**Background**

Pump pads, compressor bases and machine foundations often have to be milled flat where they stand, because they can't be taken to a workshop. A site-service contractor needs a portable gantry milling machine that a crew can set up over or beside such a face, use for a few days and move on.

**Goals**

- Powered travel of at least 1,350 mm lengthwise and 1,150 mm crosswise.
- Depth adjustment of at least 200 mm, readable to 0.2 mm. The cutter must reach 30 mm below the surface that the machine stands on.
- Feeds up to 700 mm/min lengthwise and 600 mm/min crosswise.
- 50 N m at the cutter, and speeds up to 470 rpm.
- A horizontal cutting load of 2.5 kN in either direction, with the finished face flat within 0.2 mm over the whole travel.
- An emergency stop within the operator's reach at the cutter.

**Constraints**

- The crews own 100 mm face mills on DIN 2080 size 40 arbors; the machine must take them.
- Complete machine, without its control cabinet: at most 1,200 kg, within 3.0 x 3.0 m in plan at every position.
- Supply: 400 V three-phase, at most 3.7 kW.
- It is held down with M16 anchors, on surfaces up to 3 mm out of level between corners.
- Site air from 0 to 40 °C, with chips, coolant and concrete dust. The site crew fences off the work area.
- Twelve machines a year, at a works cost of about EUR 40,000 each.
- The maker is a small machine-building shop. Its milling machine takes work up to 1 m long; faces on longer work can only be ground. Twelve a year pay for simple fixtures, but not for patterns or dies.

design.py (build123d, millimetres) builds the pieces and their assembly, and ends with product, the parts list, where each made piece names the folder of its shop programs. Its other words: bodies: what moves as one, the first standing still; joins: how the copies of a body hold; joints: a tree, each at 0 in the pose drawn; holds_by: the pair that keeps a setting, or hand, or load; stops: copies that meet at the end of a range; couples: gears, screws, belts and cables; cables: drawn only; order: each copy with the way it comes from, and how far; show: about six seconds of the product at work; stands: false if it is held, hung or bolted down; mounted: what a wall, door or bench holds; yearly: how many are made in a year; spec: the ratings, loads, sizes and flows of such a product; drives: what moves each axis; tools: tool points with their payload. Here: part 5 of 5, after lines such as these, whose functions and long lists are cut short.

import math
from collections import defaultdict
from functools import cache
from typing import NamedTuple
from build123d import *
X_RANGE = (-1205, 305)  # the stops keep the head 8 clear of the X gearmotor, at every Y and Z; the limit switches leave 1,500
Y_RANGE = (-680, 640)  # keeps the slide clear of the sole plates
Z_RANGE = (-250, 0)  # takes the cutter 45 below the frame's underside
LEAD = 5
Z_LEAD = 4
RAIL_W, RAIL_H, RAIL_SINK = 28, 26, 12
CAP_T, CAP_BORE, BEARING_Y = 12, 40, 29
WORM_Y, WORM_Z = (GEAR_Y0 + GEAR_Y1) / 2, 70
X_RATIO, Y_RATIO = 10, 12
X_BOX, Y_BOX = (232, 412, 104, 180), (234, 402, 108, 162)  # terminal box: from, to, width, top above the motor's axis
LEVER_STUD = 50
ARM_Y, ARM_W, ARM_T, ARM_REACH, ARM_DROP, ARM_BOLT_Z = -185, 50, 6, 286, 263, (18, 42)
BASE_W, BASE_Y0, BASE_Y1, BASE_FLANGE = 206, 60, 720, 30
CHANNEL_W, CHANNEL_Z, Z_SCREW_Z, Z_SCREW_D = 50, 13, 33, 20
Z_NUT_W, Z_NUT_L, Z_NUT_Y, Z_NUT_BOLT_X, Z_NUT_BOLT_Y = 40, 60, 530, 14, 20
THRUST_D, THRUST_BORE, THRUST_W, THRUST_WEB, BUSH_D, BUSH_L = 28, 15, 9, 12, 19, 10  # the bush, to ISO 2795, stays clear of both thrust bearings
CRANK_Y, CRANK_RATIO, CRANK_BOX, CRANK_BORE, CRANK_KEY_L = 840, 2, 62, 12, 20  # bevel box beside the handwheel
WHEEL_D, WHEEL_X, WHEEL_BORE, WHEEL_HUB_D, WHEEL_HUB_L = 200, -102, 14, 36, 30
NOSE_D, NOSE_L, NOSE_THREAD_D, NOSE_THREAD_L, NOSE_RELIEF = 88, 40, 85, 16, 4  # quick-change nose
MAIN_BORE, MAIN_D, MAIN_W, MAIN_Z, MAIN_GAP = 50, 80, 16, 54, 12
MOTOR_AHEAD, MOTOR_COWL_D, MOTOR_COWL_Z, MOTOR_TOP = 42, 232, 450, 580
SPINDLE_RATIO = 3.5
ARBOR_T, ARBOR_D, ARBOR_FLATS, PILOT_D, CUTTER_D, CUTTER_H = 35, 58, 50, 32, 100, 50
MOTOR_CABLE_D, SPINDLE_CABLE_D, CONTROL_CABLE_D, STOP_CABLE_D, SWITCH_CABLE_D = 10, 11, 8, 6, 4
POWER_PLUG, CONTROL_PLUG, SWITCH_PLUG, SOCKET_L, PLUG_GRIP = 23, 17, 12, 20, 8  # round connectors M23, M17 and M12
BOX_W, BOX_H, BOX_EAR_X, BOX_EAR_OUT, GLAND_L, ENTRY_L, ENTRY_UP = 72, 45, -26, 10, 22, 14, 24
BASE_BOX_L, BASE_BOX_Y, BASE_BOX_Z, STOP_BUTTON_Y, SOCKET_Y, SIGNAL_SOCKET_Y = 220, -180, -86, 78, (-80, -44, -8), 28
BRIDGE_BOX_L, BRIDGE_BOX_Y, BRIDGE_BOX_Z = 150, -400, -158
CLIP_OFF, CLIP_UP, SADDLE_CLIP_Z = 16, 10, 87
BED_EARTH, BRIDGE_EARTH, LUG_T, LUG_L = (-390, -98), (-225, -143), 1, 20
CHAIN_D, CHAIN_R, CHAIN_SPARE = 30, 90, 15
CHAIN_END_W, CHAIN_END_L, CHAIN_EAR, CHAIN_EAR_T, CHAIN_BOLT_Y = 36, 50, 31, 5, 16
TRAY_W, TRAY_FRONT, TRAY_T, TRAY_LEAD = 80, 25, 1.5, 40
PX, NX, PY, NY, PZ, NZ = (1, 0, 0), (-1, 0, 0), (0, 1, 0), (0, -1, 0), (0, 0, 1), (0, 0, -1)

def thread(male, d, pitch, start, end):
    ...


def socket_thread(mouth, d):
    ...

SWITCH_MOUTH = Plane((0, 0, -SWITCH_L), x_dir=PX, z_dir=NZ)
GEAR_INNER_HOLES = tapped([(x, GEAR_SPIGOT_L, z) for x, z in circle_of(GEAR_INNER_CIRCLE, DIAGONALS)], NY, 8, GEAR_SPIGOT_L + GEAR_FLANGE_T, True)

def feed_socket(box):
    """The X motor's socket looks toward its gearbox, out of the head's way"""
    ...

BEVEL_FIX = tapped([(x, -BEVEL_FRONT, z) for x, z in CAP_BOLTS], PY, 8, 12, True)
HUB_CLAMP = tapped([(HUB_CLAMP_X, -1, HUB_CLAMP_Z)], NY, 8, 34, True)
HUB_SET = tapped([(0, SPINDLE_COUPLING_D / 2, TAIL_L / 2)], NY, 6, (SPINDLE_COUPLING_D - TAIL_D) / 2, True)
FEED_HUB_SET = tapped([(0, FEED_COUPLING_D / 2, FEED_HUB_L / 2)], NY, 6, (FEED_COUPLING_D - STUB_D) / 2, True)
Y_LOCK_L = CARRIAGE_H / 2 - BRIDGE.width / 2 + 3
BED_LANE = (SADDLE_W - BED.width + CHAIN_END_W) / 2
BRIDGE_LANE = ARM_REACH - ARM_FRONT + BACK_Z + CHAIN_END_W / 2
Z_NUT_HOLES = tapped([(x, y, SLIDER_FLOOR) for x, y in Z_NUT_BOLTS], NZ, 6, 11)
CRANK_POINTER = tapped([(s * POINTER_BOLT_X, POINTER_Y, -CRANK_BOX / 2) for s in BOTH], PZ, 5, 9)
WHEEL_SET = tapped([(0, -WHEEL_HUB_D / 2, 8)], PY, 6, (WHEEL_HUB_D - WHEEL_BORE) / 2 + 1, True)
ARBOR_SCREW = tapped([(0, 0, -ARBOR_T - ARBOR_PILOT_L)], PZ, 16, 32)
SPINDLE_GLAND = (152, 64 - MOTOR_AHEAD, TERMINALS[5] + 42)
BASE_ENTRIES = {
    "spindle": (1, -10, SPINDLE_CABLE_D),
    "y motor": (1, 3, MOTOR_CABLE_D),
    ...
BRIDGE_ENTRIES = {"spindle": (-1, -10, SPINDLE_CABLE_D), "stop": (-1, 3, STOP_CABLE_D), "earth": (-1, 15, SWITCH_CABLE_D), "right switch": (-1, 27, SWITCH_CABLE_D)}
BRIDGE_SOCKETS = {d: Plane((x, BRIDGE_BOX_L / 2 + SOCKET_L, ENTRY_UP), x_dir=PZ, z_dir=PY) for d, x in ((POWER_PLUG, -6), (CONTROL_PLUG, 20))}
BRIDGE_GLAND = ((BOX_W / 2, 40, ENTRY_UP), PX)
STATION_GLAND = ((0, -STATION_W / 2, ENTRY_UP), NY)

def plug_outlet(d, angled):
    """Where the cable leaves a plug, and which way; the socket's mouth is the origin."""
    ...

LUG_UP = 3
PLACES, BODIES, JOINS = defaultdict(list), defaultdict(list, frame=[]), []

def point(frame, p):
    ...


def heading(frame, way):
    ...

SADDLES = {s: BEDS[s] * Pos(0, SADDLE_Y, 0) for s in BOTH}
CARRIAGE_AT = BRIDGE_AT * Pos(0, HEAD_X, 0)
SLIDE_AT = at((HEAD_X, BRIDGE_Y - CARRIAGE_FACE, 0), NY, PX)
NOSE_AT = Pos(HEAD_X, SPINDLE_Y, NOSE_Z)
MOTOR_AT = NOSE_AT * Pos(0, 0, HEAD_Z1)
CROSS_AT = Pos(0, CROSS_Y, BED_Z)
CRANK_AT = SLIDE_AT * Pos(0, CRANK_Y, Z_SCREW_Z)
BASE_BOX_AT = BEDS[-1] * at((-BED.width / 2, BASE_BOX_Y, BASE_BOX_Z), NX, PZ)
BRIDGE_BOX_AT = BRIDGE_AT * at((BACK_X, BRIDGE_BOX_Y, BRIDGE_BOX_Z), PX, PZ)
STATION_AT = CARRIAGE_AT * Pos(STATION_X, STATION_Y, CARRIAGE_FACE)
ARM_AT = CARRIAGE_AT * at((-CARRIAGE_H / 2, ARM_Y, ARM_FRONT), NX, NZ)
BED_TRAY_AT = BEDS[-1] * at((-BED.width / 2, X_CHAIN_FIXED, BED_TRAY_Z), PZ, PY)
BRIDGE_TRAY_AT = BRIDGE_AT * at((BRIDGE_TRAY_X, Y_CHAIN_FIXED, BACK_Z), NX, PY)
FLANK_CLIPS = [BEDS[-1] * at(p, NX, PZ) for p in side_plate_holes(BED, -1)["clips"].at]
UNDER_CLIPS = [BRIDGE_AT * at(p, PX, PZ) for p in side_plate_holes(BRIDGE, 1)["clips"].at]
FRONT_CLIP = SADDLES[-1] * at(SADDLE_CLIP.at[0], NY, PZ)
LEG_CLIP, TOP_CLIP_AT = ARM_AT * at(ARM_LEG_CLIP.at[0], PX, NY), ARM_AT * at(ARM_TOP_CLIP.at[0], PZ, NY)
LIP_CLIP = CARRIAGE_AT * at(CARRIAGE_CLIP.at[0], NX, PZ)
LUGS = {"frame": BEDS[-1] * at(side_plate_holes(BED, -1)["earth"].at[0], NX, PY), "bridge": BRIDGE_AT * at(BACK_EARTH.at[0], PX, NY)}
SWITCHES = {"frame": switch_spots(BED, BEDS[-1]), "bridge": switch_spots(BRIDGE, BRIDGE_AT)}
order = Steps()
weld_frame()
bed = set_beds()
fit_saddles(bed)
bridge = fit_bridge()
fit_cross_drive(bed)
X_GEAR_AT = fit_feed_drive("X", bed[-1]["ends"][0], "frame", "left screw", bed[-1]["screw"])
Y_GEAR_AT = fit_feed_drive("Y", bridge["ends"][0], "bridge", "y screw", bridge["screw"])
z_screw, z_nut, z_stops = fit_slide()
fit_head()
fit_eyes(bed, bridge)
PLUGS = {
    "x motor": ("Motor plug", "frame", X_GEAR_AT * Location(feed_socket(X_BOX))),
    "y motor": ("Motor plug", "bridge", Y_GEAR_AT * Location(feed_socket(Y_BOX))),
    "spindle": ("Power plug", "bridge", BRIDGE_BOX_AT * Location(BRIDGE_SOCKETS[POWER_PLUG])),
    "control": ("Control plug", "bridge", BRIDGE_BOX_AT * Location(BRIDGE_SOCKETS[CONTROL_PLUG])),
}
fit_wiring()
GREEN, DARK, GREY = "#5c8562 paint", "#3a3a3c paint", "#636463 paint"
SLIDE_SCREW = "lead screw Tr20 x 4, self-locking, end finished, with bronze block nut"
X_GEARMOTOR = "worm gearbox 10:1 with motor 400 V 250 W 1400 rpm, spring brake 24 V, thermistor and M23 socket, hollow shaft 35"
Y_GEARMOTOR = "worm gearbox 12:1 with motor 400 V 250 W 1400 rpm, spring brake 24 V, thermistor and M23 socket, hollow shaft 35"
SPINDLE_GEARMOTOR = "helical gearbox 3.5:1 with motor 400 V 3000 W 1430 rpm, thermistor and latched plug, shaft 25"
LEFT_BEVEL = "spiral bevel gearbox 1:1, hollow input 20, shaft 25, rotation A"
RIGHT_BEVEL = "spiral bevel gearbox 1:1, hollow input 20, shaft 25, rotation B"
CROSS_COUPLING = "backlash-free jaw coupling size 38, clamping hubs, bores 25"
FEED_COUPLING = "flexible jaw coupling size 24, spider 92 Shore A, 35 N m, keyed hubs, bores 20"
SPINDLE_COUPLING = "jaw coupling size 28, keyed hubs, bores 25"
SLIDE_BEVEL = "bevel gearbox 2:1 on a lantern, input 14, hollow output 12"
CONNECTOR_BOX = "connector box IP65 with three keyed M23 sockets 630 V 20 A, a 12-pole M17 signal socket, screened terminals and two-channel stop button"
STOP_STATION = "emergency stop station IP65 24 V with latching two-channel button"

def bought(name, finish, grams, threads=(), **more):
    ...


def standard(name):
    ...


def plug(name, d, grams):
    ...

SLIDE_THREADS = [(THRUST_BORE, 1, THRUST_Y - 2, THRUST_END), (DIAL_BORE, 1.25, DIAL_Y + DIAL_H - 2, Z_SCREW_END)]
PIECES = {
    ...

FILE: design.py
    "X gearmotor case": bought(X_GEARMOTOR, GREY, 9500, [*GEAR_INNER_HOLES.threads(), socket_thread(feed_socket(X_BOX), POWER_PLUG)]),
    "X motor stator": bought(X_GEARMOTOR, "copper", 4500),
    "X motor rotor": bought(X_GEARMOTOR, "steel", 3000),
    "X worm wheel": bought(X_GEARMOTOR, "steel", 3000),
    "X gearbox seal": bought(X_GEARMOTOR, "black rubber", 50, material="rubber NBR"),
    "Y gearmotor case": bought(Y_GEARMOTOR, GREY, 9500, [*GEAR_INNER_HOLES.threads(), socket_thread(feed_socket(Y_BOX), POWER_PLUG)]),
    "Y motor stator": bought(Y_GEARMOTOR, "copper", 4500),
    "Y motor rotor": bought(Y_GEARMOTOR, "steel", 3000),
    "Y worm wheel": bought(Y_GEARMOTOR, "steel", 3000),
    "Y gearbox seal": bought(Y_GEARMOTOR, "black rubber", 50, material="rubber NBR"),
    "Left bevel case": bought(LEFT_BEVEL, "aluminium", 2200, BEVEL_FIX.threads()),
    "Left bevel input": bought(LEFT_BEVEL, "steel", 450),
    "Left bevel output": bought(LEFT_BEVEL, "steel", 750),
    "Right bevel case": bought(RIGHT_BEVEL, "aluminium", 2200, BEVEL_FIX.threads()),
    "Right bevel input": bought(RIGHT_BEVEL, "steel", 450),
    "Right bevel output": bought(RIGHT_BEVEL, "steel", 750),
    "Cross coupling hub": bought(CROSS_COUPLING, "aluminium", 600, HUB_CLAMP.threads()),
    "Cross coupling spider": bought(CROSS_COUPLING, "light grey plastic", 40, material="TPU"),
    "Feed coupling hub": bought(FEED_COUPLING, "steel", 530, FEED_HUB_SET.threads()),
    "Feed coupling spider": bought(FEED_COUPLING, "orange plastic", 13, material="TPU"),
    "Spindle coupling hub": bought(SPINDLE_COUPLING, "steel", 800, HUB_SET.threads()),
    "Spindle coupling spider": bought(SPINDLE_COUPLING, "red plastic", 25, material="TPU"),
    "Spindle gearmotor case": bought(SPINDLE_GEARMOTOR, GREY, 14600),
    "Spindle motor stator": bought(SPINDLE_GEARMOTOR, "copper", 13500),
    "Spindle motor rotor": bought(SPINDLE_GEARMOTOR, "steel", 8500),
    "Spindle gear shaft": bought(SPINDLE_GEARMOTOR, "steel", 2000),
    "Spindle plug": bought(SPINDLE_GEARMOTOR, GREY, 400),
    "Slide screw": bought(SLIDE_SCREW, "steel", 1600, [thread(True, d, pitch, (0, y0, Z_SCREW_Z), (0, y1, Z_SCREW_Z)) for d, pitch, y0, y1 in SLIDE_THREADS]),
    "Slide nut": bought(SLIDE_SCREW, "bronze", 570, Z_NUT_HOLES.threads(), material="phosphor bronze"),
    "Slide bevel case": bought(SLIDE_BEVEL, "aluminium", 900, CRANK_POINTER.threads()),
    "Slide bevel input": bought(SLIDE_BEVEL, "steel", 150),
    "Slide bevel output": bought(SLIDE_BEVEL, "steel", 300),
    "Handwheel": bought("aluminium disc handwheel 200 with revolving handle, bore 14", DARK, 1100, WHEEL_SET.threads()),
    "Ball oiler": bought("ball oiler DIN 3410 F 8", "brass", 3, material="brass"),
    "Saddle lock lever": bought("adjustable clamping lever M10 x 50, brass tip", "#3a3a3c paint", 120, [thread(True, 10, 1.5, (0, 0, 3), (0, 0, LEVER_STUD))]),
    "Slide lock lever": bought("adjustable clamping lever M8 x 50, brass tip", "#3a3a3c paint", 105, [thread(True, 8, 1.25, (0, 0, 3), (0, 0, LEVER_STUD))]),
    "Carriage lock screw": bought("hexagon clamping screw M10, brass tip", "steel", 50, [thread(True, 10, 1.5, (0, 0, 4), (0, 0, Y_LOCK_L))]),
    "Drive key": bought("spindle drive key DIN 2079 size 40", "blackened steel", 30),
    "Cutter arbor": bought("face mill arbor DIN 2080 size 40, pilot 32", "steel", 1500, ARBOR_SCREW.threads()),
    "Nose locknut": bought("quick-change locknut M85 x 2 for DIN 2080 size 40 holders", "blackened steel", 1100, [thread(False, NOSE_THREAD_D, 2, (0, 0, 0), (0, 0, NOSE_THREAD_L - 1))]),
    "Face mill": bought("face mill 100, 45 degrees, 7 carbide inserts", "blackened steel", 1500),
    "Cutter screw": bought("cutter retaining screw M16", "blackened steel", 130, [thread(True, 16, 2, (0, 0, 0), (0, 0, -30))]),
    "Eye bolt": bought("swivel lifting eye M12, 1 t", "steel", 380, [thread(True, 12, 1.75, (0, 0, 0), (0, 0, -20))]),
    "Eye ring": bought("swivel lifting eye M12, 1 t", "#cfd01a paint", 400),
    "Connector box": bought(CONNECTOR_BOX, GREY, 900),
    "Supply socket": bought(CONNECTOR_BOX, "steel", 50),
    "Signal socket": bought(CONNECTOR_BOX, "steel", 30),
    "Stop button": bought(CONNECTOR_BOX, "red plastic", 60),
    "Bridge box": bought("junction box IP65 with M23 and M17 sockets and screened terminals 400 V 16 A", GREY, 700, [socket_thread(mouth, d) for d, mouth in BRIDGE_SOCKETS.items()]),
    "Stop station": bought(STOP_STATION, "yellow plastic", 130),
    "Head stop button": bought(STOP_STATION, "red plastic", 60),
    "Chain end": bought("end bracket for a closed energy chain 30, with strain relief", "black plastic", 45, material="PA6-GF30"),
    "Motor plug": plug("angled M23 power plug 630 V 20 A, 8 poles, screened", POWER_PLUG, 130),
    "Power plug": plug("M23 power plug 630 V 20 A, 6 poles, screened", POWER_PLUG, 110),
    "Control plug": plug("M17 signal plug 24 V, 12 poles, screened", CONTROL_PLUG, 50),
    "Switch plug": plug("angled M12 plug 24 V, 4 poles", SWITCH_PLUG, 15),
    "Cable clip": bought("twin cable clip up to 11", "black plastic", 7, material="PA6"),
    "Earth lug": bought("serrated ring terminal M6 for 4 mm2", "copper", 2, material="copper"),
    "Stub key": bought("parallel key DIN 6885 A 6 x 6 x 28", "steel", 8),
    "Gearbox key": bought("parallel key DIN 6885 A 10 x 8 x 70", "steel", 43),
    "Spindle key": bought("parallel key DIN 6885 A 8 x 7 x 28", "steel", 12),
    "Slide base key": bought("parallel key DIN 6885 A 10 x 8 x 63", "steel", 38),
    "Slide key": bought("parallel key DIN 6885 A 4 x 4 x 20", "steel", 2),
    # Screws in what turns or shakes (spindle, head, slide, couplings, nuts, gearboxes) are set with medium thread locker.
    "Post screw": standard("ISO10642 M8x30"),
    "Push screw": standard("ISO4026 M10x45"),
    "Jack screw": standard("ISO4026 M16x30"),
    "Hold-down bolt": standard("ISO4017 M16x50"),
    "Bed screw": standard("ISO4762 M12x25"),
    "Rail screw": standard("ISO4762 M8x25"),
    "Block screw": standard("ISO4762 M10x70"),
    "Cap screw": standard("ISO4762 M8x30"),
    "Nut screw": standard("ISO4762 M8x25"),
    "Saddle guide screw": standard("ISO4762 M8x30"),
    "Saddle nut screw": standard("ISO4762 M10x35"),
    "Lock block screw": standard("ISO4762 M8x40"),
    "Upright screw": standard("ISO4762 M12x50"),
    "Gusset screw": standard("ISO4762 M10x40"),
    "Toe screw": standard("ISO4762 M10x50"),
    "Carriage guide screw": standard("ISO4762 M8x30"),
    "Carriage nut screw": standard("ISO4762 M10x30"),
    "Bevel box screw": standard("ISO10642 M8x25"),
    "Bevel plate screw": standard("ISO4762 M10x30"),
    "Guard screw": standard("ISO4762 M10x20"),
    "Clamp screw": standard("ISO4762 M8x30"),
    "Handwheel set screw": standard("ISO4026 M6x8"),
    "Coupling set screw": standard("ISO4026 M6x8"),
    "Adapter screw": standard("ISO4762 M10x35") | {"finish": "zinc steel"},
    "X gearbox bolt": standard("ISO4017 M10x25"),
    "Y gearbox bolt": standard("ISO4017 M8x25"),
    "Slide base screw": standard("ISO4762 M10x40"),
    "Slide stop screw": standard("ISO4762 M8x12"),
    "Bracket screw": standard("ISO4762 M8x35"),
    "Crank screw": standard("ISO4762 M6x20"),
    "Pointer screw": standard("ISO4762 M5x8"),
    "Slide nut screw": standard("ISO4762 M6x20"),
    "Gib screw": standard("ISO4026 M8x50"),
    "Head screw": standard("ISO4762 M12x120"),
    "Nose cap screw": standard("ISO4762 M6x25"),
    "Drive key screw": standard("ISO4762 M6x16"),
    "Spindle gearbox bolt": standard("ISO4017 M8x25"),
    "Box screw": standard("ISO4762 M6x12"),
    "Clip screw": standard("ISO4762 M6x12"),
    "Arm screw": standard("ISO4762 M6x16"),
    "Tray screw": standard("ISO4762 M6x10"),
    "Chain screw": standard("ISO4762 M6x16"),
    "Earth screw": standard("ISO4762 M6x10"),
    "Gib nut": standard("ISO4035 M8"),
    "Chain nut": standard("ISO4032 M6"),
    "Dial locknut": standard("DIN466 M8"),
    "Hold-down washer": standard("ISO7089 M16"),
    "Block dowel": standard("ISO2338 8x24"),
    "Bridge dowel": standard("ISO2338 10x30"),
    "Saddle dowel": standard("ISO2338 10x30"),
    "Nut dowel": standard("ISO2338 10x40"),
    "Head dowel": standard("ISO2338 10x30"),
}


def hinge(name, on, frame, spot, way):
    return {"name": name, "type": "hinge", "on": on, "moves": name, "at": point(frame, spot), "axis": heading(frame, way)}


def geared(follows, drive, ratio, between):
    return {"follows": follows, "drive": drive, "ratio": ratio, "between": between, "unit": True}


def cable(d, *corners, finish="black rubber"):
    """A cable along corners (body, point), or (body, point, radius) where it doesn't bend at 3.6 diameters."""
    spots = [Vector(c[1]) for c in corners]
    ways = [(b - a).normalized() for a, b in zip(spots, spots[1:])]
    through = [(corners[0][0], spots[0], ways[0])]
    for (body, _, *radius), spot, come, go in zip(corners[1:], spots[1:], ways, ways[1:]):
        back = (radius or [3.6 * d])[0] * math.tan(math.radians(come.get_angle(go)) / 2)
        for end, way in ((spot - come * back, come), (spot + go * back, go)):
            if (end - through[-1][1]).length > 0.5:
                through.append((body, end, way))
    through.append((corners[-1][0], spots[-1], ways[-1]))
    return {"d": d, "finish": finish, "through": [[body, [round(v, 1) for v in spot], [round(v, 3) for v in way]] for body, spot, way in through]}


def along(body, frame, *spots):
    return [(body, point(frame, spot)) for spot in spots]


def out_of(body, frame, spot, way, length, inside=8):
    """From the terminals behind a gland, straight out of it."""
    return along(body, frame, *[tuple(Vector(spot) + Vector(way) * k) for k in (-inside, length)])


def from_base_box(name, length):
    end, x, _ = BASE_ENTRIES[name]
    return out_of("frame", BASE_BOX_AT, (x, end * BASE_BOX_L / 2, ENTRY_UP), (0, end, 0), ENTRY_L + length)


def from_bridge_box(name, length):
    end, x, _ = BRIDGE_ENTRIES[name]
    return out_of("bridge", BRIDGE_BOX_AT, (x, end * BRIDGE_BOX_L / 2, ENTRY_UP), (0, end, 0), ENTRY_L + length)


def into_plug(body, spot, d, angled, length):
    return out_of(body, spot, *plug_outlet(d, angled), length, 12)[::-1]


def into_switch(body, end, length):
    return into_plug(body, SWITCHES[body][end > 0] * Location(SWITCH_MOUTH), SWITCH_PLUG, True, length)


def into_lug(body):
    return along(body, LUGS[body], (LUG_L + 14, 0, LUG_UP), (LUG_L - 7, 0, LUG_UP))


def clipped(body, frame, ring, *lengths):
    return along(body, frame, *[(ring * CLIP_OFF, k, CLIP_UP) for k in lengths])


def rolled(chain, aside=0, before=0, after=0):
    """The way through an energy chain: from before its fixed end, round its bend, to after its moving end."""
    fixed, moving, frame, lane, (least, most) = chain
    y, low, end = lane + aside, TRAY_T + CHAIN_END_W / 2, -(least + most) / 2
    high, far = low + 2 * CHAIN_R, end + CHAIN_END_L / 2 + CHAIN_SPARE + most / 2 + CHAIN_R
    bend = [(moving, point(frame, (far, y, z)), CHAIN_R) for z in (low, high)]
    return along(fixed, frame, (-before, y, low)) + bend + along(moving, frame, (end - after, y, high))


# The control cabinet stands apart, and plugs into the connector box on the left bed with four screened cables: one a motor, and one for 24 V.
# The signal socket takes no motor plug. Its pins: 1 +24 V, 2 0 V, 3 and 4 X switches, 5 and 6 Y switches, 7 to 10 two stop channels out and back, 11 and 12 spare.
# 400 V, 3 phases, 16 A: isolator, no-volt contactor and a breaker for each of three vector inverters, which guard their motors against overload.
#   X inverter, 0.25 kW, 0.8 A: X motor cable, 8 x 1 mm2, screened: phases, earth, and screened pairs for brake and thermistor
#   Y inverter, 0.25 kW, 0.8 A: Y motor cable, as that of X, through the X chain
#   Spindle inverter, 3 kW, 6.4 A (7.2 A peak), held to 2.55 kW: 4 x 1.5 mm2 and a thermistor pair, screened, through the X chain, the bridge box and the Y chain
# 24 V, 4 A, fused, from the cabinet's supply:
#   X and Y brakes, 5 N m, 0.8 A each: the motor cables; the brake relay of each inverter lifts its brake only while it feeds
#   X limit switches: switch leads to the connector box; inhibit inputs of the X inverter
#   Y limit switches: switch leads to the bridge box; control cable, 12 x 0.5 mm2, screened; inhibit inputs of the Y inverter
#   Stop buttons on the carriage (stop lead, control cable) and in the connector box, in series: two channels to the safety relay,
#   which cuts the torque-off inputs of all inverters and drops the brakes
# The feeds stop whenever the spindle stops. Each motor has its cable's earth core, and the left bed and the bridge an earth lead on a screw of their own.
X_CHAIN = ("frame", "bridge", BED_TRAY_AT, BED_LANE, X_RANGE)
Y_CHAIN = ("bridge", "carriage", BRIDGE_TRAY_AT, BRIDGE_LANE, Y_RANGE)
CHAINS = [cable(CHAIN_D, *rolled(chain), finish="black plastic") for chain in (X_CHAIN, Y_CHAIN)]
X_MOTOR_CABLE = cable(
    MOTOR_CABLE_D,
    *from_base_box("x motor", 30),
    *clipped("frame", FLANK_CLIPS[1], -1, 40),
    *clipped("frame", FLANK_CLIPS[0], -1, -252),
    *along("frame", X_GEAR_AT, (0, 53, -110), (195, -15, -110)),
    *into_plug("frame", PLUGS["x motor"][2], POWER_PLUG, True, 38),
)
Y_MOTOR_CABLE = cable(
    MOTOR_CABLE_D,
    *from_base_box("y motor", 16),
    *rolled(X_CHAIN, 9.8, 75, 100),
    *along("bridge", Y_GEAR_AT, (-10, -120, -125)),
    *into_plug("bridge", PLUGS["y motor"][2], POWER_PLUG, True, 215),
)
SPINDLE_FEED = cable(
    SPINDLE_CABLE_D,
    *from_base_box("spindle", 36),
    *rolled(X_CHAIN, -0.9, 52, 45),
    *along("bridge", FRONT_CLIP, (-CLIP_OFF, 157, 23)),
    *clipped("bridge", FRONT_CLIP, -1, 45, -160),
    *clipped("bridge", UNDER_CLIPS[0], -1, 35, -30),
    *into_plug("bridge", PLUGS["spindle"][2], POWER_PLUG, False, 50),
)
CONTROL_CABLE = cable(
    CONTROL_CABLE_D,
    *from_base_box("control", 54),
    *rolled(X_CHAIN, -10.7, 42, 45),
    *along("bridge", FRONT_CLIP, (CLIP_OFF, 147, 23)),
    *clipped("bridge", FRONT_CLIP, 1, 45, -160),
    *clipped("bridge", UNDER_CLIPS[0], 1, 35, -40),
    *into_plug("bridge", PLUGS["control"][2], CONTROL_PLUG, False, 50),
)


def over_arm(ring):
    """Up the cable arm's leg, and over its bend."""
    apex = along("carriage", ARM_AT, (ARM_REACH + 18, ring * -CLIP_OFF, ARM_T + 20))
    return clipped("carriage", LEG_CLIP, ring, 40, -25) + apex + clipped("carriage", TOP_CLIP_AT, ring, 30)


SPINDLE_CABLE = cable(
    SPINDLE_CABLE_D,
    *from_bridge_box("spindle", 24),
    *rolled(Y_CHAIN, 5, 66, 69),
    *over_arm(1),
    *clipped("carriage", TOP_CLIP_AT, 1, -110),
    *clipped("carriage", LIP_CLIP, -1, -30, 222),
    *out_of("head", MOTOR_AT, SPINDLE_GLAND, PY, 120)[::-1],
)
STOP_LEAD = cable(
    STOP_CABLE_D,
    *from_bridge_box("stop", 30),
    *rolled(Y_CHAIN, -7, 60, 101),
    *over_arm(-1),
    *clipped("carriage", TOP_CLIP_AT, -1, -48),
    *along("carriage", ARM_AT, (42, 63, -15)),
    *out_of("carriage", STATION_AT, *STATION_GLAND, 53)[::-1],
)
SWITCH_LEADS = [
    cable(SWITCH_CABLE_D, *from_base_box("front switch", 30), *clipped("frame", FLANK_CLIPS[1], 1, 40, -60), *into_switch("frame", -1, 40)),
    cable(SWITCH_CABLE_D, *from_base_box("rear switch", 30), *clipped("frame", FLANK_CLIPS[2], 1, -120), *clipped("frame", FLANK_CLIPS[3], 1, 140), *into_switch("frame", 1, 40)),
    cable(SWITCH_CABLE_D, *out_of("bridge", BRIDGE_BOX_AT, *BRIDGE_GLAND, 97), *into_switch("bridge", -1, 60)),
    cable(SWITCH_CABLE_D, *from_bridge_box("right switch", 20), *clipped("bridge", UNDER_CLIPS[1], 1, 50), *clipped("bridge", UNDER_CLIPS[2], 1, -140), *into_switch("bridge", 1, 40)),
]
EARTH_LEADS = [cable(SWITCH_CABLE_D, *start("earth", 14), *into_lug(body), finish="#7fae2a plastic") for start, body in ((from_base_box, "frame"), (from_bridge_box, "bridge"))]

product = {
    "name": "Portable gantry milling machine",
    "yearly": 12,
    "pieces": PIECES,
    "bodies": dict(BODIES),
    "joins": JOINS,
    "joints": [
        {"name": "x", "type": "slide", "on": "frame", "moves": "bridge", "at": point(SADDLES[-1], (0, 0, RAIL_H)), "axis": PY, "range": X_RANGE},
        {"name": "y", "type": "slide", "on": "bridge", "moves": "carriage", "at": point(CARRIAGE_AT, (0, 0, RAIL_H)), "axis": PX, "range": Y_RANGE},
        {"name": "z", "type": "slide", "on": "carriage", "moves": "head", "at": point(SLIDE_AT, (0, Z_NUT_Y, Z_SCREW_Z)), "axis": PZ, "range": Z_RANGE, "holds_by": z_screw + z_nut},
        hinge("spindle", "head", NOSE_AT, (0, 0, MAIN_Z), NZ),
        hinge("left screw", "frame", bed[-1]["ends"][0], (0, BEARING_Y, 0), PY),
        hinge("right screw", "frame", bed[1]["ends"][0], (0, BEARING_Y, 0), PY),
        hinge("cross shaft", "frame", CROSS_AT, (0, 0, 0), PX),
        hinge("y screw", "bridge", bridge["ends"][0], (0, BEARING_Y, 0), PY),
        hinge("z screw", "carriage", SLIDE_AT, (0, BASE_Y1 + THRUST_W, Z_SCREW_Z), PY),
        hinge("handwheel", "carriage", CRANK_AT, (WHEEL_X, 0, 0), NX),
        hinge("x rotor", "frame", X_GEAR_AT, (150, WORM_Y, WORM_Z), PX),
        hinge("y rotor", "bridge", Y_GEAR_AT, (150, WORM_Y, WORM_Z), PX),
        hinge("spindle rotor", "head", MOTOR_AT, (0, -MOTOR_AHEAD, 200), NZ),
    ],
    "stops": [
        *[{"joint": "x", "at": end, "between": bed[-1]["housing"] + [stop]} for end, stop in zip(X_RANGE, bed[-1]["stops"])],
        *[{"joint": "y", "at": end, "between": bridge["housing"] + [stop]} for end, stop in zip(Y_RANGE, bridge["stops"])],
        *[{"joint": "z", "at": end, "between": z_nut + [stop]} for end, stop in zip(Z_RANGE, z_stops)],
    ],
    "couples": [
        geared("left screw", "x", -360 / LEAD, bed[-1]["screw"] + bed[-1]["nut"]),
        geared("x rotor", "left screw", X_RATIO, ["X motor rotor-1", "X worm wheel-1"]),
        geared("cross shaft", "left screw", 1, ["Left bevel output-1", "Left bevel input-1"]),
        geared("right screw", "cross shaft", 1, ["Right bevel input-1", "Right bevel output-1"]),
        geared("right screw", "x", -360 / LEAD, bed[1]["screw"] + bed[1]["nut"]),
        geared("y screw", "y", -360 / LEAD, bridge["screw"] + bridge["nut"]),
        geared("y rotor", "y screw", Y_RATIO, ["Y motor rotor-1", "Y worm wheel-1"]),
        geared("z screw", "z", -360 / Z_LEAD, z_screw + z_nut),
        geared("handwheel", "z screw", CRANK_RATIO, ["Slide bevel input-1", "Slide bevel output-1"]),
        geared("spindle rotor", "spindle", -SPINDLE_RATIO, ["Spindle motor rotor-1", "Spindle gear shaft-1"]),
    ],
    # The feed inverters limit the torque to 10 N m at the screws, 11 kN (X 73 %, Y 61 % of the motor's rating); top speeds are at 50, 52 and 58 Hz.
    # Ball screws and worms of these ratios run backward, so a brake under each fan cowl holds the idle axis against the cut
    "drives": [
        {"joint": "x", "by": ["X motor stator-1", "X motor rotor-1"], "rated": 10000, "peak": 11000, "speed": 11.7, "brake": True},
        {"joint": "y", "by": ["Y motor stator-1", "Y motor rotor-1"], "rated": 10000, "peak": 11000, "speed": 10, "brake": True},
        {"joint": "spindle", "by": ["Spindle motor stator-1", "Spindle motor rotor-1"], "rated": 50, "peak": 75, "speed": 2820},
    ],
    # Cutter and screws run open; on site the work is fenced off.
    "tools": [{"on": "Face mill-1", "at": point(NOSE_AT, (0, 0, -ARBOR_T - CUTTER_H)), "payload_kg": 5}],
    "cables": [*CHAINS, X_MOTOR_CABLE, Y_MOTOR_CABLE, SPINDLE_FEED, CONTROL_CABLE, SPINDLE_CABLE, STOP_LEAD, *SWITCH_LEADS, *EARTH_LEADS],
    "stands": False,
    "mounted": ["Frame side-1", "Frame side-2"],
    "order": list(order),
    "show": [
        {"move": {"x": -900, "y": -350}, "seconds": 1.5},
        {"move": {"z": -200, "spindle": 720}, "seconds": 1},
        {"move": {"y": 600, "spindle": 2880}, "seconds": 1.5, "steady": True},
        {"move": {"x": -820, "spindle": 3240}, "seconds": 0.4, "steady": True},
        {"move": {"y": -350, "spindle": 5400}, "seconds": 1.5, "steady": True},
        {"move": {"z": 0, "spindle": 5760}, "seconds": 0.6},
        {"move": {"x": 0, "y": 0}, "seconds": 1},
    ],
    "spec": {
        "grams": 970000,
        "volts": 400,
        "watts": 3700,
        "loads": [{"on": "Face mill-1", "newtons": 2500, "way": way, "at": point(NOSE_AT, (0, 0, -ARBOR_T - CUTTER_H))} for way in (PX, PY)],
    },
}
